**Kick-off: buildable tracked robot, with a head that senses obstacles**

We sell building toys online to families with children from eight up. They ask for a robot figure on tracks that a child builds, programs from a phone without a cable, and then watches find its way round a room. It has two arms, one holding a toy blade. We plan 50,000 kits a year at a web price near 70 euro, so ex-works cost should stay around 18 euro.

What it must do:
- Drive at 0.3 m/s on a smooth floor, turn on the spot and climb a 10° ramp.
- Notice a wall or a piece of furniture, whatever its colour, from 0.1 to 1 m ahead. The head turns by hand 40° each way.
- Run for one hour on a charge, from the Micro-USB leads people own (plug body up to 8.5 x 10.6 mm).
- Hold its arms where the child puts them, also straight out with the blade, when new and after a year.
- Measure at most 190 mm long, 190 wide and 300 high with the arms at rest, and weigh at most 700 g.

It must join the elements customers already have: 8 mm pitch, 4.9 mm pin holes, beams 7.8 mm thick, cross axles with 1.8 mm arms, studs 4.8 mm across and 1.7 high.

It must pass EN 71-1 and IEC 62115. No kit piece pushed into an opening may reach the battery. No single joint may need more than 30 N.

Parcels get dropped and returns eat our margin. Battery and electronics must come out of the built robot with only a screwdriver.

The maker moulds plastic toy elements. Holes 16 mm apart in two mating pieces can disagree by 0.14 mm, and no mould may run over 1,000 hours a year. Factory labour covers the electrical units only; the child builds the rest.

## Design

**What the tracks must push**

I allow 600 g for the built robot, or 5.9 N. I take the drag of tracks and gears as a fifth of that, 1.2 N. A 10° ramp adds 5.9 x sin 10° = 1.0 N. One turn of a ten-tooth sprocket lays ten links of 12.1 mm, so 121 mm, an effective radius of 19.3 mm. Climbing then takes 2.2 / 2 x 19.3 = 21 N mm at each driven sprocket.

Turning on the spot is harder. With 112 mm between the lower axles, 112 mm between the tracks and a friction of 0.5, scrubbing needs 0.5 x 5.9 / 4 = 0.74 N a side, or 14 N mm. With drag that makes about 26 N mm. A longer track would raise this, so I keep length and gauge equal.

**Two motors in a narrow chassis**

One motor with a steering clutch would save a motor but add a mechanism for a child to build. Two motors steer by their difference in speed.

Each is a closed block 23.8 mm square and 55.8 long. Placed end to end, they would push the width over the tracks to about 206 mm, past the 190 allowed. So they lie across the chassis one behind the other, 24 mm apart, and the tracks measure 150 mm over all.

The rear sprockets are reached by rows of module 1 gears with 24 teeth, whose 24 mm centre distance is three holes. The right row has three gears, the left four, so both motors turn the same way, each seen from its own output, when the robot drives straight.

**Reduction inside the block**

A brushed motor of the 130 size is the cheapest that will do, and serves the cost aim. It runs free at 7,000 rpm. One planetary stage of 6 to 1 would leave roughly 4.1 x 6 x 0.85 = 21 N mm, too little to turn. Three stages would crawl at 0.07 m/s. Two give 36 to 1: 194 rpm free, and at the 0.9 A current limit 4.1 mN m x 36 x 0.7 = 0.10 N m. I rate it at 0.04 N m for continuous running, against the 0.026 needed.

At 0.10 N m a gear tooth carries 100 / 12 = 8 N over a 5 mm face, about 5 MPa, well within the acetal gears and the nylon idlers between them. The ring gear is moulded into the acetal barrel; the planets are nylon on acetal pins.

The nylon end caps carry the pin holes. Two pins 16 mm apart meet a scatter of 0.14 mm, and nylon swells by about 0.7%, another 0.11. With round holes in both places the second pin could jam. In each opposite pair one hole is therefore a slot with 0.3 mm each way. It keeps the width of the hole, so the pair still takes the motor's torque, 100 / 16 = 6.3 N a pin.

**Wheels, axles and links**

Ball bearings would cost money on every wheel for very little load. Acetal cross axles run dry in the beams' round holes. The rear axle is borne in the long beam and in an eye on the grey tie beam, about 14 mm apart, with its gear between. That eye sits on a tongue 3.5 mm thick, since a full beam would foul the sprocket's rim.

The front axle overhangs its nearest beam by 24 mm, centre to centre. If a jammed track pulls on it with 5 N in both runs, the bending is 10 x 24 = 240 N mm on a section of about 7 mm³: 34 MPa, acceptable for a short stall in acetal. The third wheel, 40 mm higher, gives the triangular outline; that is looks.

Each track has 30 acetal links. A 2.6 mm peg snaps through a 2.0 mm mouth into a 2.8 mm bore, and a slot under the bore lets the jaws spring. Three million links a year from 16 cavities at 15 s a shot take about 780 hours, inside the limit.

**Beams and pins a child can handle**

Beams, frames and panels are ABS, for colour and gloss. Plain beams open straight along their holes; crossing holes need side cores. Pins, axles and links are acetal, for spring and low friction. A pin has slit fingers with 5.5 mm lips for the 4.9 mm hole; I estimate 14 N to click it in. Studs and axles are gripped by thin walls and hubs that spring, with 0.05 mm of interference.

Height goes into proportions: a torso frame 13 holes and 103 mm long, with the head above it. The torso's middle stands 40 mm ahead of the rear axle. On a 10° ramp the centre of mass could be 40 / tan 10° = 227 mm up before it tipped backwards.

**Arms that stay up**

One arm with its blade is about 30 g, centred some 60 mm from the shoulder: 0.018 N m held level. An ordinary pin holds about 0.019 when new, and acetal relaxes. The shoulder turns on pins that grow out of an acetal strut, with ribs 5.7 mm long instead of 3.5 and topped to a land. I estimate 0.049 N m new and 0.024 relaxed. Elbows and grips turn on the middle of the kit's common long pins. Held straight out, 7 g of blade at 100 mm and 4 g of forearm at 24 mm need 0.008 N m at the elbow. A pin's end has four ribs of 3.5 mm. By length of rib, two of 2.6 mm on the middle would hold 0.019 x 5.2 / 14 = 0.007 N m new and about half once relaxed, too little from the start. So the middle has four more, 4 mm long, which alone give 0.019 x 16 / 14 = 0.022 N m new and 0.011 relaxed. The short pair stays, as it also bears in the strut's slot. All six rub with 0.019 x 21.2 / 14 = 0.029 N m, or 12 N along the pin; with 14 N for the click, a long pin goes through two beams with about 26 N. The strips beside the middle's window are held at both ends, though, and spring less than a pin's free fingers. Hold and push may both come out higher than by length of rib, and the push has only 4 N in hand.

**Seeing a wall**

An infrared sensor is smaller, but a black sofa reflects too little. I choose two open 40 kHz ultrasonic transducers, 16 mm across, which also suit the face as eyes. An echo from 1 m takes 2 / 343 = 5.8 ms, in which the robot moves 2 mm. The neck turns on one pin and stops at 45°.

**Battery, board and leads**

Three AA cells weigh about 70 g and want replacing. A 600 mAh lithium-ion pouch weighs 13 g and charges by USB. Two motors at 0.9 A plus 40 mA of electronics make 1.84 A, inside the 2 A of the cell's plug.

The cell lies in a moulded sleeve inside the control box. The sleeve is the floor of all eight pin holes, so a pin or axle meets its wall. It leaves 1 mm across and a foam pad for swelling. The board closes off the windows in the lid, and a well of 8.8 x 11.2 mm takes the USB plug's body.

Two flat leads go to the motors. The sensor's four-core lead comes down the chest with slack at the neck; its 7.5 x 3.5 mm plug passes the 8.2 x 8.6 shaft.

**Building and repair**

The factory screws the motors, control box and sensor shut. The child joins the brackets round motors and box, adds the track units, then spine, torso, arms and head, wraps the tracks and plugs in the leads. The lid faces forward, so four screws free board and cell. A motor needs a track unit and the bracket behind it taken off. The antennas are polypropylene and bend aside under a knock.

**Check against the brief**

- Speed: 0.34 m/s calculated at 167 rpm under load; to be tested.
- Turning and ramp: torque is sufficient. Grip is to be tested, as hard acetal links may slip on a polished ramp; if they do, rubber plugs must go into their holes.
- Sensing from 0.1 to 1 m: to be tested, above all on soft or slanted surfaces.
- Head: met, 45° each way against the 40° asked.
- One hour: 600 mAh at an average of 0.5 A gives 1.2 h; to be tested.
- Arms: enough friction by calculation, also straight out with the blade; to be tested, new and relaxed. The elbow does straighten: the track stops it 38° short only while the arm hangs, and a level arm is 152 mm above the lower axles, the track's top 57. Straightening adds at most 0.008 x (1 - cos 38°) = 0.002 N m to the shoulder's 0.018, still under its relaxed 0.024. That leaves a fifth in hand, not a quarter, so the blade or forearm must get lighter. The elbow's long pin holds 0.011 N m relaxed against a load of 0.008, more than the quarter in hand that I ask for.
- Size: met, about 170 x 168 x 261 mm, from the back of the tracks to the blade, within 190 x 190 x 300.
- Mass: 600 g allowed for; to be weighed.
- Existing elements: pitch, holes and studs met, as are beams 7.8 mm thick and axle arms of 1.8 mm. The torso frame keeps round holes, so some pieces may go on tightly. The push at 0.14 mm of mismatch has yet to be worked out; past 30 N, one hole of a pair must become a slot.
- Joint force: about 14 N a pin, 26 N a long pin through two beams, 25 N a link and 30 N for the jaw brick's ten studs together, estimated; to be tested, above all the long pin, whose stiffer middle may take it past 30 N. The jaw brick has nothing in hand, so some of its sockets must lose their ribs. The strut's pins aren't shown to comply: 0.049 N m of hold is 20 N along the pin, and up to 34 N with the click. How far the ducked fingers unload the ribs must be calculated before release; a lower lip would ease these pins and the long one.
- Phone programming: a Bluetooth module is on the board; to be tested.
- Micro-USB: met for the stated plug body, 8.5 x 10.6 mm in a well of 8.8 x 11.2.
- Battery out of reach: met by the sleeve and board. EN 71-1 and IEC 62115: to be tested, including the motor driver's heat with both tracks blocked.
- Screwdriver access to battery and electronics: met for the control box. To be tested for the sensor, whose screws lie behind the head's back plate, which must first be pulled off by hand.
- Mould hours: the links stay inside the limit. The common pin, 85 a robot, does so from 16 cavities only with a shot every 13.5 s or faster; to be tested. For the other moulds, cavities and hours are still to be set.
- Parcel drops: to be tested.
- Cost: not costed, so the 18 euro stays open until moulding, bought parts and factory labour are added up. Brushed motors, dry bearings and repeated elements serve it; 77 moulded shapes work against it.

design.py (build123d, millimetres) builds the pieces and their assembly, and ends with product, the parts list, where each made piece names the folder of its shop programs. Its other words: bodies: what moves as one, the first standing still; joins: how the copies of a body hold; joints: a tree, each at 0 in the pose drawn; stops: copies that meet at the end of a range; loops: pins that close a linkage; couples: gears, screws, belts and cables; followers: pushed along until they touch; rolls: how it runs on the floor; cables: drawn only; order: each copy with the way it comes from, and how far; show: about six seconds of the product at work; along: threaded on before the wire is fixed; yearly: how many are made in a year; spec: the ratings, loads, sizes and flows of such a product; drives: what moves each axis; tools: tool points with their payload. Part 1 of 3:

FILE: design.py
"""A tracked robot of moulded pin-and-beam elements with two block motors and an ultrasonic head."""

import math
from collections import defaultdict
from contextlib import contextmanager
from functools import cache

from build123d import *


# ---- The pin-and-beam system (8 mm Technic-type standard)
PITCH = 8
BEAM_W, BEAM_T, THIN_T = 7.4, 7.8, 3.9
HOLE_D, HOLE_GRIP, RECESS_D, RECESS_DEPTH = 4.9, 5.6, 6.2, 0.8
POCKET_W, POCKET_RIM, POCKET_DEPTH = 5.2, 3.75, 1.8
# A friction pin's slit body fills the hole. Each finger ducks 0.33 under 6 N, so the pin clicks in and out with about 14 N; its ribs then hold 19 N mm
PIN_D, PIN_BORE, PIN_SLOT, PIN_SLOT_L, LIP_D, LIP_W = 4.92, 3.2, 1.8, 7, 5.5, 2
PIN_RIB_D, PIN_RIB_L = 5, 3.5  # the ribs keep off the stiff root of the slit
SHOULDER_RIB_L, RIB_TOPPED = 5.7, 0.15  # long, broad ribs hold the outstretched arm with its blade, also when the acetal has relaxed
# Studs and axles are gripped by walls and hubs that spring, with about 3 N a stud and 10 N an axle; those cores are ground to 0.01
CLUTCH, CLUTCH_LAND = 0.05, 0.8  # how tight across, and how wide a rib bears
COLLAR_D, COLLAR_T = 5.8, 1.4
AXLE_D, AXLE_ARM, AXLE_PLAY = HOLE_D - 0.2, 1.8, 0.04  # the running clearance comes off the axle
TUBE_D, LIP_ROOM = 7.8, 5.8
STUD_D, STUD_H, SOCKET_D, PLATE_H, BRICK_GAP = 4.8, 1.7, 4.9, 3.2, 0.2
BRICK_WALL, BRICK_TOP, BRICK_TUBE_BORE = 1.2, 1.3, 4.7
BAR_D, BAR_L = 3.2, 32
HUB_SLIT = (1, 4.6)  # in the barrels of bushes, posts and bush pins
DRAFT, WALL_DRAFT = 0.6, 1  # on faces that fit, and on outer walls
GATE_WELL_D, GATE_WELL_H, IDLER_GATE_R, PLANET_GATE_R = 1.5, 0.5, 3.6, 2.25
SLOPE = math.tan(math.radians(DRAFT))
FACE = BEAM_T / 2
ARM_L = 1.5 * PITCH - 0.1  # a connector's arm, from its hub
DROOP, BLADE_ANGLE = 22.5, 60
ELBOW_BEND = math.degrees(math.atan2(4, 3))  # the system's 3-4-5 bend
NECK_TURN, ARMOUR_RANGE, ELBOW_RANGE = 45, [-5, 64], [-52, 5]  # each to where pieces meet

# ---- Track
LINK_PITCH, LINK_W, LINKS = 12.1, 38, 30
SHOE_IN, SHOE_OUT, RIB_OUT = 2.4, 4.4, 5  # below the hinge line
PEG_D, PEG_END, CLIP_BORE, CLIP_MOUTH, CLIP_R = 2.6, 7.3, 2.8, 2, 2.4
CLIP_RELIEF_L, CLIP_RELIEF_W = 2.3, 1.8  # a slot from the hinge line toward the shoe lets the jaws spring over the peg
CHEEK_Y, CHEEK_T, CLIP_Y = 4.2, 1.3, 5.7
LINK_NOTCH, LINK_PAD, RIB_RAMP = 3.1, 3.6, 3
LINK_BEND = (-8, 150)  # how far a link swings on its neighbour
LINK_HOLES = [(5.4, 8.2), (5.4, -8.2)]
BIG_TEETH, SMALL_TEETH = 10, 6
BIG_R, SMALL_R = (LINK_PITCH / 2 / math.sin(math.pi / n) for n in (BIG_TEETH, SMALL_TEETH))
BIG_RING, SMALL_RING = BIG_R + 0.7, SMALL_R + 0.4
BIG_RIM, SMALL_RIM, RIM_W, RIM_T, WEB_T = 15.4, 8.7, 15.8, 1.8, 2
GEAR_MODULE, GEAR_TEETH, GEAR_W = 1, 24, 5
IDLER_PLAY, TONGUE_T = 0.2, 3.5
AXLE_Z = BIG_R + RIB_OUT + 0.3  # the corners of the links under the wheels carry it

# ---- Block motor: a 130 motor and two planetary stages of 6 to 1
MOTOR_W, MOTOR_R, BARREL_L = 23.8, 3, 40
FINE_MODULE, SUN_TEETH, PLANET_TEETH, RING_TEETH = 0.5, 8, 16, 40
SUN_FORM, PLANET_FORM, RING_FORM = (1, 1, 0.25), (0.7, 1.3, 0.25), (1, 0.7, -0.25)  # addendum, dedendum and backlash, in modules
STAGE = 1 + RING_TEETH / SUN_TEETH
ORBIT = FINE_MODULE * (SUN_TEETH + PLANET_TEETH) / 2
PLANET_W, PLANET_PIN, CARRIER_T, CARRIER_R, GEAR_GAP = 2.2, 2, 1.6, 8, 0.15
RING_W, CHAMBER_R, BULKHEAD_T = 6.6, 10.6, 1.9
SPIGOT_T, SPIGOT_PLAY, LIP_SLOT_H = 1, 0.1, 1.15  # each cap's spigot pilots it in the barrel and is the floor of its pin holes
OUTPUT_D, OUTPUT_PLAY = 6.9, 0.2
CAN_D, CAN_FLAT, CAN_L, CAN_NOSE, CAN_TAIL, CAN_PLAY = 20.1, 15.1, 25, (6.15, 1.7), (10, 2.3), 0.2  # FA-130 frame; bosses: across, high
SHAFT_D, SHAFT_L = 2, 5  # ordered with a short shaft
MOTOR_SCREWS, CORNER_NOTCH = [(9.1, 9.1), (-9.1, -9.1)], 6.9
MOTOR_HOLES = [(PITCH, 0), (0, PITCH), (-PITCH, 0), (0, -PITCH)]
PIN_FLOAT = 0.3  # each way, in the slotted pin holes of the nylon caps
SCREW_D, SCREW_HEAD, SCREW_CLEAR, SCREW_PILOT, SCREW_SEAT = 2.2, 4.2, 2.4, 1.75, 2.4  # ISO 7049 ST2.2
LEAD_NOTCH, MOTOR_LEAD_T = (2.3, SPIGOT_T + 1.5), 1.3  # the notch pinches the two cores side by side

# ---- Control box: its z runs forward from the back wall, its y upward
BOX_W, BOX_R, BOX_WALL, BASE_H, LID_H = 39.8, 3.7, 2, 29, 9
BOX_SCREWS = [(a * 14.7, b * 14.7) for a in (-1, 1) for b in (-1, 1)]
BOX_BACK_HOLES = [(a * PITCH, b * PITCH) for a in (-1, 1) for b in (-1, 1)]
BOX_SIDE_Z, BOX_RIB_X, BOX_RIB_T = 19.9, 13, 1.4
BOARD_T, MAIN_BOARD_W, MAIN_BOARD_R = 1.6, 35.2, 2
BOARD_Z = BASE_H - BOARD_T
CELL, CELL_WIRE_D, FOAM = (20, 32, 10), 1.2, (14, 24, 1.4)  # 102030 pouch cell with its protection board; its pad, squeezed from 2
SLEEVE_Z, SLEEVE_L, SLEEVE_WALL, CELL_PLAY = 8.1, 34.6, 1.4, 1  # the sleeve begins 0.3 in front of the tips of the back pins
SLEEVE_W, SLEEVE_H = CELL[0] + CELL_PLAY + 2 * SLEEVE_WALL, CELL[2] + FOAM[2] + 2 * SLEEVE_WALL
SLEEVE_RIB_X, SLEEVE_NOTCH = 10.2, (5, 4)
CELL_Z = SLEEVE_Z + SLEEVE_WALL
SOCKETS = {"Motor": (5.9, 4.5, 6), "Sensor": (7.5, 3.5, 4.5), "Cell": (5.9, 4.8, 7.6)}  # JST PH, ZH and side-entry PH: long, wide, deep
PLUG_H, CELL_PLUG_H = 13, 9.6  # from the back of the socket
PORTS = {"right": (6, -13.2, "Motor"), "left": (-6, -13.2, "Motor"), "sensor": (-5, 13.2, "Sensor")}
CELL_PORT = (-6.1, -9.5)  # the back of the cell's socket, which lies under the board and opens upward
SWITCH_AT, SWITCH_BODY, SWITCH_THROW, SWITCH_LUGS, SWITCH_HANDLE = (-12, 0), (4.4, 8.6, 4.7), 2, 8.2, 6
USB_AT, LAMP_AT = (13.5, -1), (-12.5, 8)
USB_WELL, USB_WELL_Z, USB_WINDOW = (8.8, 11.2), 4.6, (4.4, 9.4)  # takes the largest Micro-USB overmould, 8.5 x 10.6, down past the socket's mouth

# ---- Head: heights above the neck disc's underside
NECK_D, NECK_H = 30.4, 2 * PLATE_H
NECK_STOP_R, NECK_STOP_DROP = 11.5, 3.5
CHIN_Z, JAW_Z, SENSOR_Z = 2 * PLATE_H, 3 * PLATE_H, 6 * PLATE_H
SENSOR_W, SENSOR_H, SENSOR_WALL = 49.2, 20.8, 2
BROW_Z = SENSOR_Z + SENSOR_H
CROWN_Z = BROW_Z + 2 * PLATE_H
EYE_Z, EYE_Y, EYE_D, EYE_FRONT = SENSOR_Z + SENSOR_H / 2, 14.2, 20.6, 9.5
SENSOR_BACK_X, SENSOR_BACK_H, SENSOR_FACE_H = -4.8, 12.8, 4.5
SENSOR_SCREWS = [(0, 5), (0, -5)]
SENSOR_BOARD, SENSOR_BOARD_R, TRANSDUCER_D, TRANSDUCER_H = (44.4, 16.2), 1, 16, 12
BACK_PLATE_Z, EAR_Z, ANTENNA_Y = 26, 29.2, 24.7
CHEEK_H, CHEEK_STUD_Z = 28.8, 7.6
TILE_AT = [(0, 4), (-16, -4), (16, -4)]  # on the back plate


def row(count, start=0):
    return [((start + i) * PITCH, 0) for i in range(count)]


def field(nx, ny):
    return [((i - (nx - 1) / 2) * PITCH, (j - (ny - 1) / 2) * PITCH) for i in range(nx) for j in range(ny)]


def polar(radius, degrees, centre=(0, 0)):
    return centre[0] + radius * math.cos(math.radians(degrees)), centre[1] + radius * math.sin(math.radians(degrees))


def holes(*cells):
    return tuple((i * PITCH, j * PITCH) for i, j in cells)


# Bent beams, by the path of their holes
CORNER_PATH = holes((1, 0), (0, 0), (0, 1))
FENDER_PATH = holes((2, 0), (1, 0), (0, 0), (0, 1), (0, 2))
BRACKET_PATH = holes((3, 0), (2, 0), (1, 0), *((0, j) for j in range(5)))
WAIST_PATH = holes(*((-2, j) for j in range(-3, 1)), (-1, 0), *((0, j) for j in range(5)), (1, 4), (2, 4))  # its leg stands on the track beam
SHOULDER_PATH = holes(*((0, -j) for j in range(4)), (1, -3), (1, -4))
UPPER_ARM_PATH = (*holes(*((0, -j) for j in range(7))), polar(PITCH, ELBOW_BEND - 90, (0, -6 * PITCH)))
FRONT_RAIL = (4 * PITCH, -PITCH)  # from the rear rail


# ================================================================ Features that the elements share


def turned(*profile):
    with BuildPart() as solid:
        with BuildSketch(Plane.XZ):
            Polygon(*profile, align=None)
        revolve(axis=Axis.Z)
    return solid.part


def cone(diameter, height, taper=DRAFT):
    """A drafted peg or core pin that stands on z = 0."""
    return turned((0, 0), (diameter / 2, 0), (diameter / 2 - height * math.tan(math.radians(taper)), height), (0, height))


def along_x(x=0, y=0, z=0, way=1):
    return Plane((x, y, z), x_dir=(0, way, 0), z_dir=(way, 0, 0)).location


def along_y(x=0, y=0, z=0, way=1):
    return Plane((x, y, z), x_dir=(-way, 0, 0), z_dir=(0, way, 0)).location


def downward(x=0, y=0, z=0):
    return Location((x, y, z), (180, 0, 0))


def cut(tool, *places):
    with Locations(*places):
        add(tool, mode=Mode.SUBTRACT)


def fuse(feature, *places):
    with Locations(*places):
        add(feature)


@cache
def pin_hole(thickness=BEAM_T):
    """Straight where it grips, with a lead-in and a recess for a pin's lip or collar at each end."""
    land = thickness / 2 - RECESS_DEPTH
    straight = min(land - 0.2, HOLE_GRIP / 2)
    half = [(HOLE_D / 2, straight), (HOLE_D / 2 + max(0.05, land * SLOPE), land), (RECESS_D / 2 - 0.15, land), (RECESS_D / 2, land + 1), (0, land + 1)]
    return turned(*half, *((r, -z) for r, z in reversed(half)))


@cache
def side_hole(land=2 * (FACE - RECESS_DEPTH)):
    """A pin hole that one core pin forms from +z."""
    seat = FACE - RECESS_DEPTH
    return turned((0, seat - land), (HOLE_D / 2, seat - land), (HOLE_D / 2 + land * SLOPE, seat), (RECESS_D / 2, seat), (RECESS_D / 2 + SLOPE, seat + 1), (0, seat + 1))


def cross(grow=0):
    with BuildSketch() as section:
        Rectangle(AXLE_D + 1, AXLE_ARM + grow)
        Rectangle(AXLE_ARM + grow, AXLE_D + 1)
        Circle((AXLE_D + grow) / 2, mode=Mode.INTERSECT)
    return section.sketch


RIB = (0, 0), (0.3, -0.65), (0.3, 0.65)  # a pin's rib, from its crest
LAND = (0, -CLUTCH_LAND / 2), (0.3, -0.7), (0.3, 0.7), (0, CLUTCH_LAND / 2)  # a flat rib, from the face that bears


@cache
def bore_ribs(diameter, length, count=4):
    """Flat ribs that grip a shaft of this diameter. They end at z = 0; the shaft comes from -z, up a ramp."""
    crest = (diameter - CLUTCH) / 2
    with BuildPart() as ribs:
        with BuildSketch():
            with PolarLocations(crest, count):
                Polygon(*LAND, align=None)
        extrude(amount=-length)
        add(turned((0, -length), (crest + 0.3, -length), (crest - 0.1, 0.6 - length), (0, 0.6 - length)), mode=Mode.SUBTRACT)
    return ribs.part


@cache
def cross_socket(depth, grip=3):
    """Its mouth lies at z = 0 and it runs to +z, where two opposite ribs grip the axle: the hub springs oval."""
    with BuildPart() as core:
        extrude(cross(2 * depth * SLOPE + AXLE_PLAY), depth, taper=DRAFT)
        cut(bore_ribs(AXLE_D, grip, 2), (0, 0, depth))
    return core.part


@cache
def cross_hole(thickness=BEAM_T):
    with BuildPart() as core:
        fuse(cross_socket(thickness / 2, 1.6), (0, 0, -thickness / 2), downward(z=thickness / 2))
    return core.part


def pin_ribs(start, end, angles, broad=False):
    """Each bears with an edge; a broad one is topped to a round land."""
    crest = PIN_RIB_D / 2
    apex, top = (crest + RIB_TOPPED, crest) if broad else (crest, crest + 0.05)
    with BuildPart() as ribs:
        with BuildSketch(Plane.XY.offset(start)):
            with Locations(*(Location((*polar(apex, a + half), 0), a + half + 180) for a in angles for half in (0, 180))):
                Polygon(*RIB, align=None)
        extrude(amount=end - start)
        add(turned((0, start), (crest - 0.1, start), (top, start + 0.4), (top, end - 0.4), (crest - 0.1, end), (0, end)), mode=Mode.INTERSECT)
    return ribs.part


@cache
def split_pin(cells=1, rib_length=PIN_RIB_L, broad=False):
    """From the joint between two beams (z = 0) to the tip: two ribbed fingers, each with a lip that is narrow enough to duck through the hole and ramped both ways."""
    tip = cells * PITCH - 0.1
    with BuildPart() as pin:
        add(turned((2, tip - 0.78), (PIN_D / 2, tip - 0.78), (LIP_D / 2, tip - 0.42), (LIP_D / 2, tip - 0.38), (PIN_D / 2 - 0.02, tip), (2, tip)))
        Box(PITCH, LIP_W, 2 * tip, mode=Mode.INTERSECT)
        add(turned((PIN_BORE / 2 - tip * SLOPE, 0), (PIN_D / 2, 0), (PIN_D / 2, tip - 0.3), (PIN_D / 2 - 0.05, tip), (PIN_BORE / 2, tip)))
        add(pin_ribs(tip - 1.1 - rib_length, tip - 1.1, (-50, 50), broad))
        if cells > 1:  # a window lets the shank spring under the ribs at its middle
            add(pin_ribs(PITCH / 2 - 1, PITCH / 2 + 1.6, (0,)))
            add(pin_ribs(PITCH / 2 - 1.7, PITCH / 2 + 2.3, (-50, 50)))  # these hold the outstretched elbow with its blade, also when the acetal has relaxed
            with Locations((0, 0, PITCH / 2 + 0.3)):
                Box(PIN_SLOT, PITCH, PIN_SLOT_L - 0.4, mode=Mode.SUBTRACT)
        with Locations((0, 0, tip)):
            Box(PIN_SLOT, PITCH, 2 * PIN_SLOT_L, mode=Mode.SUBTRACT)
    return pin.part


@cache
def rooted_pin(rib_length=PIN_RIB_L, broad=False):
    """A split pin that grows out of an element's face at z = 0."""
    with BuildPart() as pin:
        add(split_pin(1, rib_length, broad))
        Cylinder(PIN_D / 2, 0.6, align=(Align.CENTER, Align.CENTER, Align.MAX))
    return pin.part


@cache
def spool():
    """The flanged barrel of a bush."""
    half = [(3.3, 2.7), (BEAM_W / 2, 2.9), (BEAM_W / 2, FACE), (0, FACE)]
    return turned(*half, *((r, -z) for r, z in reversed(half)))


@cache
def hub_slit():
    """Through the barrel of a spool along y, so that the strips between the flanges spring."""
    with BuildPart() as slit:
        fuse(blade(*HUB_SLIT, PITCH / 2), along_y(y=PITCH / 2, way=-1), along_y(y=-PITCH / 2))
    return slit.part


def pockets(path):
    """The waisted hollows between the holes of a beam."""
    with BuildSketch() as hollows:
        for a, b in zip(path, path[1:]):
            with Locations(((a[0] + b[0]) / 2, (a[1] + b[1]) / 2)):
                Rectangle(PITCH / 2, POCKET_W, rotation=math.degrees(math.atan2(b[1] - a[1], b[0] - a[0])))
        with Locations(*path):
            Circle(POCKET_RIM, mode=Mode.SUBTRACT)
    return hollows.sketch


def core_out(sketch, face=FACE, depth=POCKET_DEPTH, taper=2.5):
    """Sinks the sketch, with draft, into the face at z = face and the one at z = -face."""
    with BuildPart() as cores:
        extrude(Pos(Z=-face) * sketch, depth, taper=taper)
        mirror(about=Plane.XY)
    add(cores.part, mode=Mode.SUBTRACT)


def slab(sketch, thickness=BEAM_T):
    """The sketch drawn both ways from the parting at z = 0, with draft."""
    with BuildPart() as solid:
        extrude(sketch, thickness / 2, taper=WALL_DRAFT)
        mirror(about=Plane.XY)
    return solid.part


def blade(width, depth, height, radius=0, taper=DRAFT):
    """A drafted rib, block or window that stands on z = 0."""
    with BuildPart() as solid:
        Box(width, depth, height, align=(Align.CENTER, Align.CENTER, Align.MIN))
        draft(solid.faces().filter_by(Axis.Z, reverse=True), Plane.XY, taper)
        if radius:
            fillet(solid.edges().filter_by(Axis.Z, tolerance=2), radius)
    return solid.part


def beam_outline(path):
    heading = lambda a, b: round(math.degrees(math.atan2(b[1] - a[1], b[0] - a[0])), 2)
    corners = [path[0], *(b for a, b, c in zip(path, path[1:], path[2:]) if heading(a, b) != heading(b, c)), path[-1]]
    with BuildSketch() as outline:
        for a, b in zip(corners, corners[1:]):
            with Locations(((a[0] + b[0]) / 2, (a[1] + b[1]) / 2)):
                Rectangle(math.dist(a, b), BEAM_W, rotation=math.degrees(math.atan2(b[1] - a[1], b[0] - a[0])))
        with Locations(*corners):
            Circle(BEAM_W / 2)
    return outline.sketch


def gate_well():
    """Sinks a gate's vestige under a gear's running face."""
    return cone(GATE_WELL_D, GATE_WELL_H, 10)


def teeth_outline(module, teeth, addendum=1.0, dedendum=1.2, backlash=0.15):
    """Involute teeth of 20 degrees, the first on +x."""
    pressure = math.radians(20)
    pitch_r = module * teeth / 2
    base, tip, root = pitch_r * math.cos(pressure), pitch_r + addendum * module, pitch_r - dedendum * module
    involute = lambda a: math.tan(a) - a
    half = lambda r: math.degrees((math.pi / 2 - backlash / 2) / teeth + involute(pressure) - involute(math.acos(min(1, base / r))))
    flank = [max(base, root), (max(base, root) + tip) / 2, tip]
    with BuildSketch() as outline:
        with BuildLine():
            for k in range(teeth):
                middle, following = k * 360 / teeth, (k + 1) * 360 / teeth
                for side in (-1, 1):
                    ThreePointArc(*(polar(r, middle + side * half(r)) for r in flank))
                    if root < base:
                        Line(polar(root, middle + side * half(root)), polar(base, middle + side * half(base)))
                Line(polar(tip, middle - half(tip)), polar(tip, middle + half(tip)))
                Line(polar(root, middle + half(root)), polar(root, following - half(root)))
        make_face()
    return outline.sketch


# ================================================================ Beams and frames


@cache
def make_bent_beam(path):
    with BuildPart() as beam:
        add(slab(beam_outline(path)))
        core_out(pockets(path))
        cut(pin_hole(), *path)
    return beam.part


def make_beam(count):
    return make_bent_beam(tuple(row(count)))


TIE_EYE = row(1, -3)


def tie_relief():
    """Lets the rim and the teeth of the rear sprocket pass."""
    return downward(-1.5 * PITCH, 0, FACE + 1) * blade(2 * PITCH, 2 * PITCH, BEAM_T + 1 - TONGUE_T)


@cache
def make_tie_beam():
    """Nine holes, and a thin tongue that reaches on behind the rear sprocket to an eye, the outer bearing of its axle. The tongue is"""
    with BuildPart() as beam:
        add(slab(beam_outline(TIE_EYE + row(9))))
        core_out(pockets(row(9)))
        cut(pin_hole(), *TIE_EYE, *row(9))
        add(tie_relief(), mode=Mode.SUBTRACT)
        cut(cone(HOLE_D, FACE), *((x, y, -FACE) for x, y in row(2, -2)))
    return beam.part


def frame_holes(length):
    """Holes of an open frame, 5 wide: through its face, through its sides, through its ends."""
    rung = [(x, 6 * PITCH) for x, _ in row(3, -1)] if length > 7 else []
    face = [(s * 2 * PITCH, j * PITCH) for s in (-1, 1) for j in range(0, length, 2)] + rung
    sides = [(s * 2 * PITCH, j * PITCH) for s in (-1, 1) for j in range(1, length, 2)]
    ends = [(x, j * PITCH) for x, _ in row(3, -1) for j in (0, length - 1)]
    return face, sides, ends


@cache
def lip_channel():
    """Room for a pin's lip on the inner side of a frame, open along the pull."""
    with BuildPart() as channel:
        with BuildSketch(Plane.XY.offset(-FACE)):
            Rectangle(LIP_ROOM + 0.2, 2 * RECESS_DEPTH + 0.1)
        extrude(amount=FACE, taper=DRAFT)
        mirror(about=Plane.XY)
    return channel.part


@cache
def make_frame(length=7):
    face, sides, ends = frame_holes(length)
    top = (length - 1) * PITCH
    with BuildPart() as frame:
        with BuildSketch(mode=Mode.PRIVATE) as outline:
            with Locations((0, top / 2)):
                RectangleRounded(4 * PITCH + BEAM_W, top + BEAM_W, BEAM_W / 2)
        add(slab(outline.sketch))
        with BuildSketch(mode=Mode.PRIVATE) as windows:
            with Locations(*((0, j * PITCH) for j in range(3, length, 6))):
                RectangleRounded(4 * PITCH - BEAM_W + 0.1, 6 * PITCH - BEAM_W + 0.1, 0.4)
        core_out(windows.sketch, depth=FACE, taper=WALL_DRAFT)
        with BuildSketch(mode=Mode.PRIVATE) as hollows:
            with Locations(*((x + math.copysign(0.2, x), y + s * 3.5) for x, y in sides for s in (-1, 1))):
                Rectangle(4.4, 4.2)
            with Locations(*face):
                Circle(POCKET_RIM, mode=Mode.SUBTRACT)
        with BuildPart(mode=Mode.PRIVATE) as cores:  # they follow the barrels of the crossing holes
            fuse(extrude(hollows.sketch, POCKET_DEPTH + 0.6, taper=2.5, mode=Mode.PRIVATE), (0, 0, -FACE))
            mirror(about=Plane.XY)
            cut(Cylinder(HOLE_D / 2 + BRICK_WALL, PITCH, mode=Mode.PRIVATE), *(along_x(*p) for p in sides))
        add(cores.part, mode=Mode.SUBTRACT)
        cut(pin_hole(), *face)
        cut(side_hole(6.4), *(along_x(x, y, way=math.copysign(1, x)) for x, y in sides), *(along_y(x, y, way=1 if y else -1) for x, y in ends))
        cut(lip_channel(), *(Location((x - math.copysign(FACE, x), y, 0), 90) for x, y in sides), *((x, y + (-FACE if y else FACE)) for x, y in ends))
    return frame.part


I_ROWS = [[(x, j * PITCH) for x, _ in row(3, -1)] for j in (0, 4)]
I_WEB = [(0, j * PITCH) for j in (1, 2, 3)]


@cache
def make_i_beam():
    with BuildPart() as beam:
        with BuildSketch(mode=Mode.PRIVATE) as outline:
            with Locations(*(r[1] for r in I_ROWS)):
                SlotCenterToCenter(2 * PITCH, BEAM_W)
            with Locations(I_WEB[1]):
                Rectangle(BEAM_T, 4 * PITCH)
        add(slab(outline.sketch))
        for r in I_ROWS:
            core_out(pockets(r))
            cut(pin_hole(), *r)
        with BuildSketch(mode=Mode.PRIVATE) as hollows:
            with Locations(*((s * 1.6, I_WEB[1][1] + t * 11.6) for s in (-1, 1) for t in (-1, 1))):
                Rectangle(2, 1.4)
        core_out(hollows.sketch, depth=1)
        cut(pin_hole(), *(along_x(*p) for p in I_WEB))
    return beam.part


QUARTER_ROUND, QUARTER_CROSS = holes((1, 0), (0, 1)), holes((0, 0), (2, 0), (0, 2))


@cache
def make_quarter_plate():
    edge = BEAM_W / 2
    with BuildPart() as plate:
        with BuildSketch(mode=Mode.PRIVATE) as outline:
            Circle(2 * PITCH + edge)
            Rectangle(3 * PITCH, 3 * PITCH, align=Align.MIN, mode=Mode.INTERSECT)
            add(beam_outline(holes((2, 0), (0, 0), (0, 2))))
        add(slab(outline.sketch, THIN_T))
        with BuildSketch(mode=Mode.PRIVATE) as window:
            Circle(2 * PITCH + 1)
            with Locations((edge + 0.1, edge + 0.1)):
                Rectangle(3 * PITCH, 3 * PITCH, align=Align.MIN, mode=Mode.INTERSECT)
            fillet(window.vertices(), 1)
        core_out(window.sketch, THIN_T / 2, THIN_T / 2, WALL_DRAFT)
        for leg in (row(3), holes((0, 0), (0, 1), (0, 2))):
            core_out(pockets(leg), THIN_T / 2, 1)
        cut(pin_hole(THIN_T), *QUARTER_ROUND)
        cut(cross_hole(THIN_T), *QUARTER_CROSS)
    return plate.part


@cache
def make_cap_plate():
    with BuildPart() as plate:
        add(slab(beam_outline(row(3)), THIN_T))
        core_out(pockets(row(3)), THIN_T / 2, 1)
        cut(pin_hole(THIN_T), row(3)[1])
        cut(cross_hole(THIN_T), *row(3)[::2])
    return plate.part


def barrel_end(first, last):
    """A bar along x whose far end is round about y, for holes that cross the pull."""
    with BuildPart() as bar:
        with BuildSketch(mode=Mode.PRIVATE) as outline:
            with Locations((first, 0)):
                Circle(BEAM_W / 2)
                Rectangle(last - first + PITCH / 2, BEAM_W, align=(Align.MIN, Align.CENTER))
        add(slab(outline.sketch))
        with BuildSketch(Plane.XZ):
            with Locations((last, 0)):
                Rectangle(PITCH, 2 * PITCH, align=(Align.MIN, Align.CENTER))
                Circle(FACE, mode=Mode.SUBTRACT)
        extrude(amount=PITCH, both=True, mode=Mode.SUBTRACT)
    return bar.part


@cache
def make_cross_block(count=2):
    """Pin holes along z, and a last one across them: round in the short block, for an axle in the long one."""
    last = (count - 1) * PITCH
    with BuildPart() as block:
        add(barrel_end(0, last))
        cut(pin_hole(), *row(count - 1))
        if count > 2:
            core_out(pockets(row(count - 1)))
        cut(pin_hole() if count == 2 else cross_hole(), along_y(last))
    return block.part


FLANK_UPRIGHT, FLANK_FOOT = holes((0, 0), (0, 1), (0, 2)), row(2, 1)


@cache
def make_flank_block():
    with BuildPart() as block:
        add(barrel_end(0, FLANK_FOOT[-1][0]))
        add(slab(beam_outline(FLANK_UPRIGHT)))
        core_out(pockets(FLANK_UPRIGHT))
        cut(pin_hole(), *FLANK_UPRIGHT, *(along_y(*p) for p in FLANK_FOOT))
    return block.part


STRUT_CELLS = 4
STRUT_SLOT_AT, STRUT_FLOAT = (2 * PITCH, 0), 0.15  # each way


def strut_slot():
    """A pin hole drawn out along x, with its lead-ins and recesses."""
    with BuildPart() as slot:
        half = split(pin_hole(), Plane.YZ, mode=Mode.PRIVATE)
        extrude(half.faces().filter_by(Plane.YZ), STRUT_FLOAT, both=True)
        fuse(half, (STRUT_FLOAT, 0), Location((-STRUT_FLOAT, 0, 0), 180))
    return slot.part


@cache
def make_strut():
    """Carries a shoulder: four holes, and a pin at each end. Of the two middle holes, which pin it to the beams, one is a slot."""
    last = (STRUT_CELLS - 1) * PITCH
    with BuildPart() as strut:
        with BuildSketch(mode=Mode.PRIVATE) as outline:
            with Locations((last / 2, 0)):
                RectangleRounded(last + BEAM_T, BEAM_W, 0.6)
        add(slab(outline.sketch))
        core_out(pockets(row(STRUT_CELLS)))
        fuse(rooted_pin(SHOULDER_RIB_L, broad=True), along_x(last + PITCH / 2), along_x(-PITCH / 2, way=-1))
        cut(pin_hole(), *(p for p in row(STRUT_CELLS) if p != STRUT_SLOT_AT))
        cut(strut_slot(), STRUT_SLOT_AT)
    return strut.part


# ================================================================ Pins, axles and connectors


@cache
def make_pin(cells=2):
    """The short end fills the cell at z = 0."""
    with BuildPart() as pin:
        fuse(split_pin(), downward(z=PITCH / 2))
        fuse(split_pin(cells - 1), (0, 0, PITCH / 2))
        with Locations((0, 0, PITCH / 2)):
            Cylinder(COLLAR_D / 2, COLLAR_T)
            Cylinder(PIN_BORE / 2 - (cells - 1) * PITCH * SLOPE, COLLAR_T, mode=Mode.SUBTRACT)
    return pin.part


@cache
def make_idler_pin():
    """A pin in the cell at z = 0, and another two cells on."""
    with BuildPart() as pin:
        with Locations((0, 0, PITCH)):
            Cylinder(COLLAR_D / 2, PITCH + COLLAR_T)
        ends = downward(z=PITCH / 2), Pos(Z=1.5 * PITCH)
        fuse(split_pin(), *ends)
        cut(cone(PIN_BORE, 1.5 * PITCH - 0.1), *(end * downward(z=PITCH - 0.1) for end in ends))
    return pin.part


@cache
def make_bush_pin():
    with BuildPart() as pin:
        add(spool())
        fuse(split_pin(2), (0, 0, PITCH / 2))
        with Locations((0, 0, PITCH / 2)):
            Cylinder(COLLAR_D / 2, COLLAR_T)
        cut(cross_socket(BEAM_T - 1), (0, 0, -FACE))
        add(hub_slit(), mode=Mode.SUBTRACT)
    return pin.part


@cache
def make_axle(cells, stop=False):
    """The first cell lies at z = 0. A stop sinks into the recess of the first hole."""
    length = cells * PITCH - (1.3 if stop else 0.2)
    with BuildPart() as axle:
        extrude(Pos(Z=-FACE) * cross(), length)
        with BuildPart(mode=Mode.INTERSECT):
            add(turned((0, -FACE), (AXLE_D / 2 - 0.5, -FACE), (AXLE_D / 2 + 0.1, 0.6 - FACE), (AXLE_D / 2 + 0.1, length - FACE - 0.6), (AXLE_D / 2 - 0.5, length - FACE), (0, length - FACE)))
        if stop:
            with Locations((0, 0, -FACE - 0.1)):
                Cylinder(COLLAR_D / 2, RECESS_DEPTH, align=(Align.CENTER, Align.CENTER, Align.MIN))
    return axle.part


@cache
def make_axle_pin():
    """A pin in the cell at z = 0, an axle in the next."""
    with BuildPart() as pin:
        fuse(make_axle(1), (0, 0, PITCH))
        fuse(split_pin(), downward(z=PITCH / 2))
        with Locations((0, 0, PITCH / 2 - COLLAR_T / 2)):
            Cylinder(COLLAR_D / 2, COLLAR_T / 2, align=(Align.CENTER, Align.CENTER, Align.MIN))
        extrude(Pos(Z=PITCH / 2) * cross(), 1)
    return pin.part


@cache
def make_bush():
    with BuildPart() as bush:
        add(spool())
        add(cross_hole(), mode=Mode.SUBTRACT)
        add(hub_slit(), mode=Mode.SUBTRACT)
    return bush.part


@cache
def make_axle_cap():
    with BuildPart() as cap:
        fuse(cone(6.7, BEAM_T), (0, 0, -FACE))
        cut(cross_socket(BEAM_T - 1), (0, 0, -FACE))
    return cap.part


@cache
def make_tube(cells):
    """Joins pins end to end; their lips open in the slots between the cells."""
    middle, length = (cells - 1) * PITCH / 2, cells * PITCH - 0.2
    with BuildPart() as tube:
        if cells > 1:
            with Locations((0, 0, middle)):
                Cylinder(TUBE_D / 2, length)
        else:  # a plain ring is drawn along its axis
            fuse(cone(TUBE_D, length / 2), (0, 0), downward())
        cut(pin_hole(length), (0, 0, middle))
        for k in range(cells - 1):
            with BuildSketch(Plane.XY.offset((k + 0.5) * PITCH)):
                Circle(LIP_ROOM / 2)
                Polygon((-LIP_ROOM / 2, 0), (LIP_ROOM / 2, 0), (LIP_ROOM / 2 + 0.1, FACE), (-LIP_ROOM / 2 - 0.1, FACE), align=None)
            extrude(amount=RECESS_DEPTH + 0.08, both=True, mode=Mode.SUBTRACT)
    return tube.part


@cache
def make_eye_pin():
    """A pin hole along z with a pin along x."""
    with BuildPart() as eye:
        with BuildSketch(mode=Mode.PRIVATE) as outline:
            Circle(BEAM_W / 2 + 0.1)
            Rectangle(FACE, RECESS_D, align=(Align.MIN, Align.CENTER))
        add(slab(outline.sketch))
        fuse(rooted_pin(), along_x(PITCH / 2))
        add(pin_hole(), mode=Mode.SUBTRACT)
    return eye.part


@cache
def fluted_arm(socket=True):
    with BuildPart() as arm:
        with BuildSketch(Plane.XY.offset(2)):
            Circle(FACE)
            with PolarLocations(5.4, 4, 45):
                RectangleRounded(3.6, 3.6, 1, rotation=45, mode=Mode.SUBTRACT)
        extrude(amount=ARM_L - 2)
        if socket:
            cut(cross_socket(BEAM_T + 0.1), downward(z=ARM_L))
    return arm.part


@cache
def make_connector():
    """A pin hole along z with an axle socket along x."""
    with BuildPart() as connector:
        with BuildSketch(mode=Mode.PRIVATE) as hub:
            Circle(FACE)
        add(slab(hub.sketch))
        fuse(fluted_arm(), along_x())
        cut(pin_hole(), (0, 0))
    return connector.part


FREE_ARM_MOUTH = along_x(-13, -FACE)


def free_arm_core():
    """The idle socket of the angle connector is shallow and drawn in line with the other one"""
    with BuildPart() as core:
        add(cross_socket(5.4))
        add(cone(2.2, 8.4))
    return core.part


@cache
def make_armour_connector(angled=False):
    """Swings on a cross axle."""
    with BuildPart() as connector:
        with BuildSketch(mode=Mode.PRIVATE) as hub:
            Circle(FACE)
        add(slab(hub.sketch))
        fuse(fluted_arm(), along_x())
        if angled:
            fuse(fluted_arm(socket=False), Rot(Z=180 + DROOP) * along_x())
            cut(free_arm_core(), FREE_ARM_MOUTH)
        waist = (AXLE_D - CLUTCH) / 2 if angled else HOLE_D / 2
        cut(turned((0, 0), (waist, 0), (waist, CLUTCH_LAND / 2), (HOLE_D / 2, 1), (HOLE_D / 2 + 0.05, FACE), (0, FACE)), (0, 0), downward())
    return connector.part


@cache
def make_armour_post():
    with BuildPart() as post:
        add(spool())
        fuse(turned((0, 3), (2.6, 3), (2.6, ARM_L - 1.6), (BEAM_W / 2, ARM_L - 1.2), (BEAM_W / 2, ARM_L), (0, ARM_L)), along_x())
        with BuildSketch(mode=Mode.PRIVATE) as saddle:
            Rectangle(2.4, BEAM_W)
        fuse(slab(saddle.sketch, 6.8), Location((4.2, 0, 0), (90, 0, 0)))
        fuse(rooted_pin(), along_x(ARM_L + 0.1) * Rot(Z=90))
        add(cross_hole(), mode=Mode.SUBTRACT)
        add(hub_slit(), mode=Mode.SUBTRACT)
    return post.part


# ================================================================ Panels

PANEL_W = 23.4


@cache
def make_shoulder_panel():
    """Arches from the rear rail (the origin) to the front rail."""
    with BuildPart() as panel:
        with BuildSketch(mode=Mode.PRIVATE) as shell:
            with BuildLine():
                ThreePointArc((4, 2.4), (17, 1.9), (31, -3))
                Line((31, -3), (30.6, -4.1))
                ThreePointArc((30.6, -4.1), (17, -0.7), (4, 1))
                Line((4, 1), (4, 2.4))
            make_face()
        add(slab(shell.sketch, PANEL_W))
        with BuildSketch(mode=Mode.PRIVATE) as lugs:
            with Locations((0, 0), FRONT_RAIL):
                Circle(FACE)
            Polygon((0, -BEAM_W / 2), (3, -BEAM_W / 2), (7, 1.4), (5, 3), (0, BEAM_W / 2), align=None)
            Polygon((25, -1.6), (28.5, -8), FRONT_RAIL, (30, -3.3), align=None)
        add(slab(lugs.sketch))
        fuse(cone(3, 1.3), along_y(7.5, 1.7))  # the round button in front of the rear lug
        cut(pin_hole(), (0, 0), FRONT_RAIL)
    return panel.part


ARM_PANEL_FOOT, ARM_PANEL_TOP, ARM_PANEL_W = -23.6, 19.6, 11


@cache
def make_arm_panel():
    """Two pin holes along z, the lower at the origin; the shield stands before them on +x."""
    path, shield_x = holes((0, 0), (0, 1)), FACE + 0.1
    with BuildPart() as panel:
        with BuildSketch(mode=Mode.PRIVATE) as shield:
            with Locations((shield_x, ARM_PANEL_FOOT)):
                Rectangle(1.9, ARM_PANEL_TOP - ARM_PANEL_FOOT, align=Align.MIN)
        add(slab(shield.sketch, ARM_PANEL_W))
        with BuildSketch(Plane.YZ):
            Polygon((ARM_PANEL_TOP - 7, ARM_PANEL_W / 2), (ARM_PANEL_TOP + 1, ARM_PANEL_W / 2), (ARM_PANEL_TOP + 1, 1), align=None)
            mirror(about=Plane.XZ)
        extrude(amount=PITCH, mode=Mode.SUBTRACT)
        with BuildSketch(mode=Mode.PRIVATE) as bosses:
            add(beam_outline(path))
            with Locations((0, -BEAM_W / 2)):
                Rectangle(shield_x + 0.5, PITCH + BEAM_W, align=Align.MIN)
            with Locations((-BEAM_W / 2, ARM_PANEL_FOOT + 0.2)):
                Rectangle(BEAM_W / 2 + shield_x + 0.5, BEAM_T, align=Align.MIN)
        add(slab(bosses.sketch))
        core_out(pockets(path))
        cut(pin_hole(), *path)
        cut(side_hole(BEAM_T), along_y(0, ARM_PANEL_FOOT + 0.2 + FACE, way=-1))
    return panel.part


BLADE_SEAM, BLADE_EDGE = -12, 8.6


@cache
def make_upper_blade_panel():
    """Three pin holes along z; the blade's cheek lies on +y and runs out in the edge on +z."""
    with BuildPart() as panel:
        with BuildSketch(mode=Mode.PRIVATE) as cheek:
            with Locations((BLADE_SEAM + 0.1, BEAM_W / 2 - 0.2)):
                Rectangle(39, 1.5, align=Align.MIN)
        add(slab(cheek.sketch, 2 * BLADE_EDGE + 1))
        with BuildSketch(Plane.XZ):
            with BuildLine():
                Polyline((12, BLADE_EDGE), (BLADE_SEAM, BLADE_EDGE), (BLADE_SEAM, -FACE), (24.5, -FACE), (26, 0))
                ThreePointArc((26, 0), (20, 5.4), (12, BLADE_EDGE))
            make_face()
            with Locations((1, BLADE_EDGE + 2.4)):
                Circle(FACE, mode=Mode.SUBTRACT)
        extrude(amount=-PITCH, mode=Mode.INTERSECT)
        add(slab(beam_outline(row(3))))
        core_out(pockets(row(3)))
        cut(pin_hole(), *row(3))
    return panel.part


@cache
def make_lower_blade_panel():
    with BuildPart() as panel:
        add(make_upper_blade_panel())
        mirror(about=Plane.YZ, mode=Mode.REPLACE)
    return panel.part


# ================================================================ Track


@cache
def make_track_link():
    """Clips on the hinge line at x = 0, the bar with its pegs at x = LINK_PITCH; the wheels run on +z."""
    with BuildPart() as link:
        with BuildSketch(Plane.XY.offset(-SHOE_OUT)):
            with Locations((LINK_PITCH / 2, 0)):
                RectangleRounded(LINK_PITCH - 0.8, LINK_W, 0.4)
            Rectangle(2 * CLIP_R, 2 * PEG_END)
            with Locations((LINK_PITCH, 0)):
                Rectangle(2 * LINK_NOTCH, 2 * PEG_END + 0.6, mode=Mode.SUBTRACT)
        extrude(amount=SHOE_OUT - SHOE_IN)
        with BuildSketch(Plane.XY.offset(-RIB_OUT)):
            for side in (1, -1):
                for x in (1.5, 5.6, 9.7):
                    with Locations((x + 0.45, side * 14.8)):
                        Rectangle(0.9, 8.2)
            with Locations((1.95, 0), (8.5, 0)):
                Rectangle(0.9, 22)
            with Locations((-1.6, 0)):
                Rectangle(0.9, 2 * PEG_END - 1)
            with Locations(*LINK_HOLES):
                Circle(HOLE_D / 2 + 0.9)
            with Locations((LINK_HOLES[0][0], 0)):  # a pad in the middle, tied to the rims of the holes
                RectangleRounded(LINK_PAD, LINK_PAD, 0.8)
                Rectangle(0.9, 2 * LINK_HOLES[0][1])
        extrude(amount=RIB_OUT - SHOE_OUT)
        with BuildSketch(Plane.YZ):  # the ribs run out toward the edges
            Polygon((LINK_W / 2 - RIB_RAMP, -RIB_OUT), (LINK_W / 2, -RIB_OUT), (LINK_W / 2, -SHOE_OUT), align=None)
            mirror(about=Plane.YZ)
        extrude(amount=LINK_PITCH, mode=Mode.SUBTRACT)
        with Locations(*((x, y, -SHOE_IN) for x, y in LINK_HOLES)):
            Hole(HOLE_D / 2, RIB_OUT)
        with BuildPart() as hinge:
            with BuildSketch(Plane.XY.offset(-SHOE_IN)):
                with Locations((4.6, CHEEK_Y)):
                    Rectangle(LINK_PITCH - 2, CHEEK_T, align=Align.MIN)
                with Locations((-CLIP_R, CLIP_Y)):
                    Rectangle(2 * CLIP_R, PEG_END - CLIP_Y, align=Align.MIN)
            extrude(amount=2 * SHOE_IN, taper=DRAFT)
            with BuildSketch(Plane.XZ):
                Polygon((4.8, -SHOE_IN), (LINK_PITCH - LINK_NOTCH, -SHOE_IN), (LINK_PITCH - LINK_NOTCH, -2), (LINK_PITCH, -2), (LINK_PITCH, 2), (LINK_PITCH - 3, 2), align=None)
                with Locations((LINK_PITCH, 0)):
                    Circle(2)
                Polygon((-3, -SHOE_IN), (3, -SHOE_IN), (3, 0.6), (2, 2.1), (-2, 2.1), (-3, 0.6), align=None)
                Circle(CLIP_BORE / 2, mode=Mode.SUBTRACT)
                with Locations((0, -CLIP_RELIEF_L / 2)):
                    SlotOverall(CLIP_RELIEF_L, CLIP_RELIEF_W, rotation=90, mode=Mode.SUBTRACT)
                Polygon((-CLIP_MOUTH / 2, 0), (CLIP_MOUTH / 2, 0), (CLIP_MOUTH / 2, 1.3), (1.4, 2.2), (-1.4, 2.2), (-CLIP_MOUTH / 2, 1.3), align=None, mode=Mode.SUBTRACT)
            extrude(amount=-PITCH, mode=Mode.INTERSECT)
            mirror(about=Plane.XZ)
        with Locations((LINK_PITCH, 0, 0)):
            Cylinder(PEG_D / 2, 2 * PEG_END, rotation=(90, 0, 0))
    return link.part


@cache
def make_sprocket(teeth):
    """A rim with a notched ring round its middle; the first notch lies on +x."""
    big = teeth == BIG_TEETH
    pitch_r, ring_r, rim = (BIG_R, BIG_RING, BIG_RIM) if big else (SMALL_R, SMALL_RING, SMALL_RIM)
    notch = PEG_D / 2 + 0.3
    with BuildPart() as wheel:
        with BuildSketch(mode=Mode.PRIVATE) as ring:
            Circle(ring_r)
            with PolarLocations(pitch_r, teeth):
                Circle(notch, mode=Mode.SUBTRACT)
                Polygon(polar(notch, -115), polar(5, -42), polar(5, 42), polar(notch, 115), align=None, mode=Mode.SUBTRACT)
        add(slab(ring.sketch))
        fuse(cone(2 * rim, RIM_W / 2, WALL_DRAFT), (0, 0), downward())
        cut(cone(2 * (rim - RIM_T), (RIM_W - WEB_T) / 2, WALL_DRAFT), (0, 0, -RIM_W / 2), downward(z=RIM_W / 2))
        bosses = [polar(8.6, a) for a in range(45, 360, 90)] if big else []
        small = [polar(8.6, a) for a in range(0, 360, 90)] if big else []
        with BuildSketch(mode=Mode.PRIVATE) as hub:
            Circle(BEAM_W / 2)
            if big:
                with Locations(*bosses):
                    Circle(PITCH / 2)
        add(slab(hub.sketch))
        add(cross_hole(), mode=Mode.SUBTRACT)
        if big:
            with BuildSketch(mode=Mode.PRIVATE) as spokes:
                with PolarLocations(4.3, 4, 45), Locations((0, 0), (8.8, 0)):
                    Rectangle(3, 1.2)
                with Locations(*small):
                    Circle(2.6)
            add(slab(spokes.sketch, 5.6))
            cut(pin_hole(), *bosses)
            cut(cone(3.3, 3), *((x, y, -3) for x, y in small), *(downward(x, y, 3) for x, y in small))
        with BuildSketch(Plane.XY.offset(-FACE)):  # the teeth are hollow from the inner side
            Circle(ring_r - 1.3)
            Circle(rim + 0.05, mode=Mode.SUBTRACT)
            with PolarLocations(pitch_r - 2, teeth):
                Rectangle(8, 5.6, mode=Mode.SUBTRACT)
        extrude(amount=BEAM_T - 1.6, taper=DRAFT, mode=Mode.SUBTRACT)
    return wheel.part


@cache
def make_gear(idler=False):
    """On a cross axle; an idler has a round bore and runs on its pin."""
    root = GEAR_MODULE * (GEAR_TEETH / 2 - 1.2)
    hub_r, window_r, window_d = (4.2, 6.7, 4) if idler else (3.3, 6.2, HOLE_D)
    with BuildPart() as gear:
        extrude(teeth_outline(GEAR_MODULE, GEAR_TEETH, backlash=0.25), GEAR_W / 2, both=True)
        cut(cone(2 * root - 3.2, 1.4), (0, 0, -GEAR_W / 2), downward(z=GEAR_W / 2))
        with BuildSketch(mode=Mode.PRIVATE) as hub:
            Circle(hub_r)
        add(slab(hub.sketch))
        if idler:
            bore = (COLLAR_D + IDLER_PLAY) / 2
            cut(turned((0, 0), (bore, 0), (bore + 0.04, FACE - 0.3), (bore + 0.3, FACE), (0, FACE)), (0, 0), downward())
            cut(gate_well(), downward(IDLER_GATE_R, 0, FACE))
        else:
            add(cross_hole(), mode=Mode.SUBTRACT)
        around = [polar(window_r, a) for a in range(45, 360, 90)]
        cut(cone(window_d, 2), *((x, y, -2) for x, y in around), *(downward(x, y, 2) for x, y in around))
    return gear.part


# ================================================================ Block motor: z runs to the output, from the middle of the barrel

CHAMBER_L = SPIGOT_T + 2 * (PLANET_W + CARRIER_T + 3 * GEAR_GAP)
FLOOR_Z = BARREL_L / 2 - CHAMBER_L  # floor of the gear chamber
CAN_Z = FLOOR_Z - BULKHEAD_T
PLANET_Z = (FLOOR_Z + GEAR_GAP, FLOOR_Z + 3 * GEAR_GAP + PLANET_W + CARRIER_T)
CAP_FOOT = PITCH / 2  # from the middle of a cap's pin holes to the barrel
CAP_Z = BARREL_L / 2 + CAP_FOOT
PLANET_PINS = [polar(ORBIT, a) for a in (0, 120, 240)]


def can_outline(grow=0):
    with BuildSketch() as outline:
        Circle((CAN_D + grow) / 2)
        Rectangle(CAN_D + 2, CAN_FLAT + grow, mode=Mode.INTERSECT)
    return outline.sketch


@cache
def make_motor_barrel():
    with BuildPart() as barrel:
        with BuildSketch(mode=Mode.PRIVATE) as outline:
            Circle(MOTOR_W / 2)
            SlotCenterToCenter(math.dist(*MOTOR_SCREWS), 5.2, rotation=45)
        add(slab(outline.sketch, BARREL_L))
        extrude(Pos(Z=FLOOR_Z) * teeth_outline(FINE_MODULE, RING_TEETH, *RING_FORM), RING_W, mode=Mode.SUBTRACT)
        cut(cone(2 * CHAMBER_R, CHAMBER_L - RING_W, 1), downward(z=BARREL_L / 2))
        cut(cone(2 * CHAMBER_R, CAN_Z + BARREL_L / 2), (0, 0, -BARREL_L / 2))
        fuse(blade(1.6, 2.9, 16), *(downward(s * 3.5, t * (CAN_FLAT + CAN_PLAY + 2.9) / 2, CAN_Z) for s in (1, -1) for t in (1, -1)))  # ribs on the motor's flats take its torque
        with Locations((0, 0, FLOOR_Z)):
            Hole((CAN_NOSE[0] + CAN_PLAY) / 2, BULKHEAD_T)
        cut(cone(SCREW_PILOT + 0.15, 8, 1), *((x, y, -BARREL_L / 2) for x, y in MOTOR_SCREWS), *(downward(x, y, BARREL_L / 2) for x, y in MOTOR_SCREWS))
        cut(blade(LEAD_NOTCH[0], 4, LEAD_NOTCH[1]), (0, MOTOR_W / 2 - 1, -BARREL_L / 2))
    return barrel.part


CORNER_NOTCHES = [downward(a * (CORNER_NOTCH + PITCH / 2), b * (CORNER_NOTCH + PITCH / 2), FACE) for a in (1, -1) for b in (1, -1)]


LIP_SLOTS = [Rot(Z=angle) * along_x(MOTOR_W / 2, 0, 0.5 - CAP_FOOT, -1) for angle in range(0, 360, 90)]


def corner_notch():
    """Room for a screw's head and its driver."""
    return blade(PITCH + 0.4, PITCH + 0.4, FACE + CAP_FOOT - SCREW_SEAT, SCREW_HEAD / 2)


def lip_slot():
    """Room for a pin's lip, from the side of the cap, between the hole and its floor."""
    return blade(LIP_ROOM + 0.1, LIP_SLOT_H, MOTOR_W / 2 - PITCH + LIP_ROOM / 2)

def pin_slot():
    """Draws a pin hole out along x. Its recess is drawn out toward -x only, the way that the pin moves as the cap swells."""
    seat = FACE - RECESS_DEPTH
    with BuildPart() as slot:
        with BuildSketch(Plane.XY.offset(-seat)):
            SlotCenterToCenter(2 * PIN_FLOAT, HOLE_D)
        extrude(amount=2 * seat, taper=-DRAFT)
        with BuildSketch(Plane.XY.offset(seat)):
            SlotCenterPoint((-PIN_FLOAT / 2, 0), (0, 0), RECESS_D)
        extrude(amount=1, taper=-DRAFT)
    return slot.part


@cache
def make_motor_cap(tail=False):
    """Shuts one end of the barrel, with blind pin holes; +z is its outer face. The nose cap is the output's bearing, the tail cap has no opening.
    Of two opposite pin holes one is round and locates the motor, and the other is a slot, whichever way the cap is screwed on."""
    floor, spigot = -CAP_FOOT - SPIGOT_T, CHAMBER_R - SPIGOT_PLAY / 2
    slotted = MOTOR_HOLES[1:3] if tail else MOTOR_HOLES[2:]  # the hole on top of the motor stays round
    with BuildPart() as cap:
        with BuildSketch(Plane.XY.offset(-CAP_FOOT)):
            RectangleRounded(MOTOR_W, MOTOR_W, MOTOR_R)
        extrude(amount=CAP_FOOT + FACE, taper=DRAFT)
        add(turned((0, floor), (spigot - 0.3, floor), (spigot, floor + 0.3), (spigot, -CAP_FOOT), (0, -CAP_FOOT)))
        cut(side_hole(), *(p for p in MOTOR_HOLES if p not in slotted))
        cut(pin_slot(), *(Location((x, y, 0), math.degrees(math.atan2(y, x))) for x, y in slotted))
        cut(lip_slot(), *LIP_SLOTS)
        if tail:
            cut(cone(OUTPUT_D, BEAM_T - 0.2), downward(z=FACE))
        else:
            cut(cone(OUTPUT_D + OUTPUT_PLAY + 0.06, FACE - floor), (0, 0, floor))
        cut(corner_notch(), *CORNER_NOTCHES)
        cut(cone(SCREW_CLEAR + 0.05, SCREW_SEAT), *((s * x, y, -CAP_FOOT) for x, y in MOTOR_SCREWS for s in (1, -1)))
        cut(cone(3.4, BEAM_T - 1.8, 1), *(downward(*polar(6.7, angle), FACE) for angle in range(45, 360, 90)))
    return cap.part


@cache
def make_pinion():
    with BuildPart() as pinion:
        extrude(teeth_outline(FINE_MODULE, SUN_TEETH, *SUN_FORM), PLANET_W)
        with Locations((0, 0, PLANET_W)):
            Hole(SHAFT_D / 2 - 0.01, PLANET_W)
    return pinion.part


@cache
def make_planet():
    with BuildPart() as planet:
        extrude(teeth_outline(FINE_MODULE, PLANET_TEETH, *PLANET_FORM), PLANET_W)
        cut(cone(PLANET_PIN + 0.25, PLANET_W), (0, 0, 0))
        cut(gate_well(), downward(PLANET_GATE_R, 0, PLANET_W))
    return planet.part


def carrier_plate():
    with BuildPart() as plate:
        Cylinder(CARRIER_R, CARRIER_T, align=(Align.CENTER, Align.CENTER, Align.MIN))
        fuse(cone(PLANET_PIN, PLANET_W), *(downward(x, y) for x, y in PLANET_PINS))
    return plate.part


@cache
def make_carrier():
    """First carrier with the second sun; the tip of the motor's shaft pilots it."""
    with BuildPart() as carrier:
        add(carrier_plate())
        extrude(Location((0, 0, CARRIER_T), 180 / SUN_TEETH) * teeth_outline(FINE_MODULE, SUN_TEETH, *SUN_FORM), PLANET_W + GEAR_GAP)
        cut(cone(SHAFT_D + 0.25, CARRIER_T / 2), (0, 0, 0))
    return carrier.part


OUTPUT_Z = PLANET_Z[1] + PLANET_W + GEAR_GAP


@cache
def make_output():
    """Second carrier with the socket for a cross axle; its collar bears behind the cap."""
    collar, top = CARRIER_T + GEAR_GAP, CAP_Z + FACE - OUTPUT_Z
    with BuildPart() as output:
        add(carrier_plate())
        add(cone(OUTPUT_D + 2, collar))
        add(cone(OUTPUT_D + 0.1, top))
        cut(cross_socket(BEAM_T + 0.1), downward(z=top))
    return output.part


@cache
def make_motor_can():
    with BuildPart() as can:
        extrude(can_outline(), -CAN_L)
        with Locations((0, 0, -CAN_L)):
            Cylinder(CAN_TAIL[0] / 2, CAN_TAIL[1], align=(Align.CENTER, Align.CENTER, Align.MAX))
        with Locations((-0.8, 5.8, -CAN_L), (0.8, 5.8, -CAN_L)):  # solder tags
            Box(0.3, 1.4, 1.7, align=(Align.CENTER, Align.CENTER, Align.MAX))
        Cylinder(CAN_NOSE[0] / 2, CAN_NOSE[1], align=(Align.CENTER, Align.CENTER, Align.MIN))
        with Locations((0, 0, BULKHEAD_T)):
            Hole(SHAFT_D / 2 + 0.03, CAN_L)
    return can.part


@cache
def make_motor_shaft():
    with BuildPart() as shaft:
        with Locations((0, 0, SHAFT_L)):
            Cylinder(SHAFT_D / 2, SHAFT_L + CAN_L - 2, align=(Align.CENTER, Align.CENTER, Align.MAX))
    return shaft.part


@cache
def make_screw(length):
    """ISO 7049 ST2.2 pan head."""
    with BuildPart() as screw:
        add(turned((0, -length), (0.2, -length), (SCREW_D / 2, 1.76 - length), (SCREW_D / 2, 0), (SCREW_HEAD / 2, 0), (SCREW_HEAD / 2, 1.06), (1.4, 1.83), (0, 1.83)))
        with Locations((0, 0, 1.83)):
            Box(2, 0.5, 1.6, mode=Mode.SUBTRACT)
            Box(0.5, 2, 1.6, mode=Mode.SUBTRACT)
    return screw.part


# ================================================================ Control box


def shell(width, height, radius, depth, wall):
    """A drafted cup with its rim at z = 0 and its floor at z = depth."""
    with BuildPart() as cup:
        with BuildSketch():
            RectangleRounded(width, height, radius)
        extrude(amount=depth, taper=DRAFT)
        with BuildSketch():
            RectangleRounded(width - 2 * wall, height - 2 * wall, max(radius - wall, 0.6))
        extrude(amount=depth - wall, taper=DRAFT, mode=Mode.SUBTRACT)
    return cup.part


WELL_D, WELL_T, WELL_FLOOR, PILOT_L = 4.9, 1.3, 2, 7
POST_D, POST_CORE = 5.6, 3.2
SIDE_PINS = [(s * 2 * PITCH, t * PITCH) for s in (-1, 1) for t in (-1, 1)]


def corner_posts(diameter, height):
    with BuildPart() as posts:
        fuse(cone(diameter, height), *BOX_SCREWS)
        fuse(blade(4.4, 4.4, height, 1.5), *((x + math.copysign(1.8, x), y + math.copysign(1.8, y)) for x, y in BOX_SCREWS))
    return posts.part


@cache
def make_box_base():
    """All eight pin holes end at the cell's sleeve, which is their floor."""
    with BuildPart() as base:
        fuse(shell(BOX_W, BOX_W, BOX_R, BASE_H, BOX_WALL), downward(z=BASE_H))
        floor = BOX_WALL - 0.1
        fuse(corner_posts(POST_D, BOARD_Z - floor), (0, 0, floor))
        fuse(blade(BOX_RIB_T + 0.3, 9.4, BOARD_Z - floor), *((s * (BOX_RIB_X + BOX_RIB_T / 2), t * 9, floor) for s in (1, -1) for t in (1, -1)))  # the side pins catch behind these ribs
        cut(blade(2.4, 2.4, 1.4), downward(USB_AT[0], USB_AT[1] - 3.4, BOARD_Z))  # room for a leg of the USB socket
        fuse(cone(BEAM_W, BEAM_T - RECESS_DEPTH - 1), *((x, y, 1) for x, y in BOX_BACK_HOLES))
        fuse(blade(1.4, 30, SLEEVE_Z - floor), (0, 0, floor))  # the sleeve lies on this cross
        fuse(blade(SLEEVE_W + 1, 1.4, SLEEVE_Z - floor), (0, 0, floor))
        fuse(blade(6.4, 1.6, SLEEVE_Z + SLEEVE_H - floor), *((s * (SLEEVE_W / 2 + 3.3), 0, floor) for s in (1, -1)))  # and between these two buttresses
        cut(cone(POST_CORE, BOARD_Z - PILOT_L - WELL_T), *BOX_SCREWS)  # cores the posts out
        cut(cone(SCREW_PILOT + 0.1, PILOT_L), *(downward(x, y, BOARD_Z) for x, y in BOX_SCREWS))
        cut(side_hole(6.4), *(downward(x, y, FACE) for x, y in BOX_BACK_HOLES))
        cut(side_hole(6.4), *(along_x(x, y, BOX_SIDE_Z, math.copysign(1, x)) for x, y in SIDE_PINS))
    return base.part


def sleeve_notch():
    """Lets the cell's wires out."""
    return Pos(0, SLEEVE_H - SLEEVE_WALL / 2, SLEEVE_L / 2) * downward() * blade(SLEEVE_NOTCH[0], 2 * SLEEVE_WALL, SLEEVE_NOTCH[1])
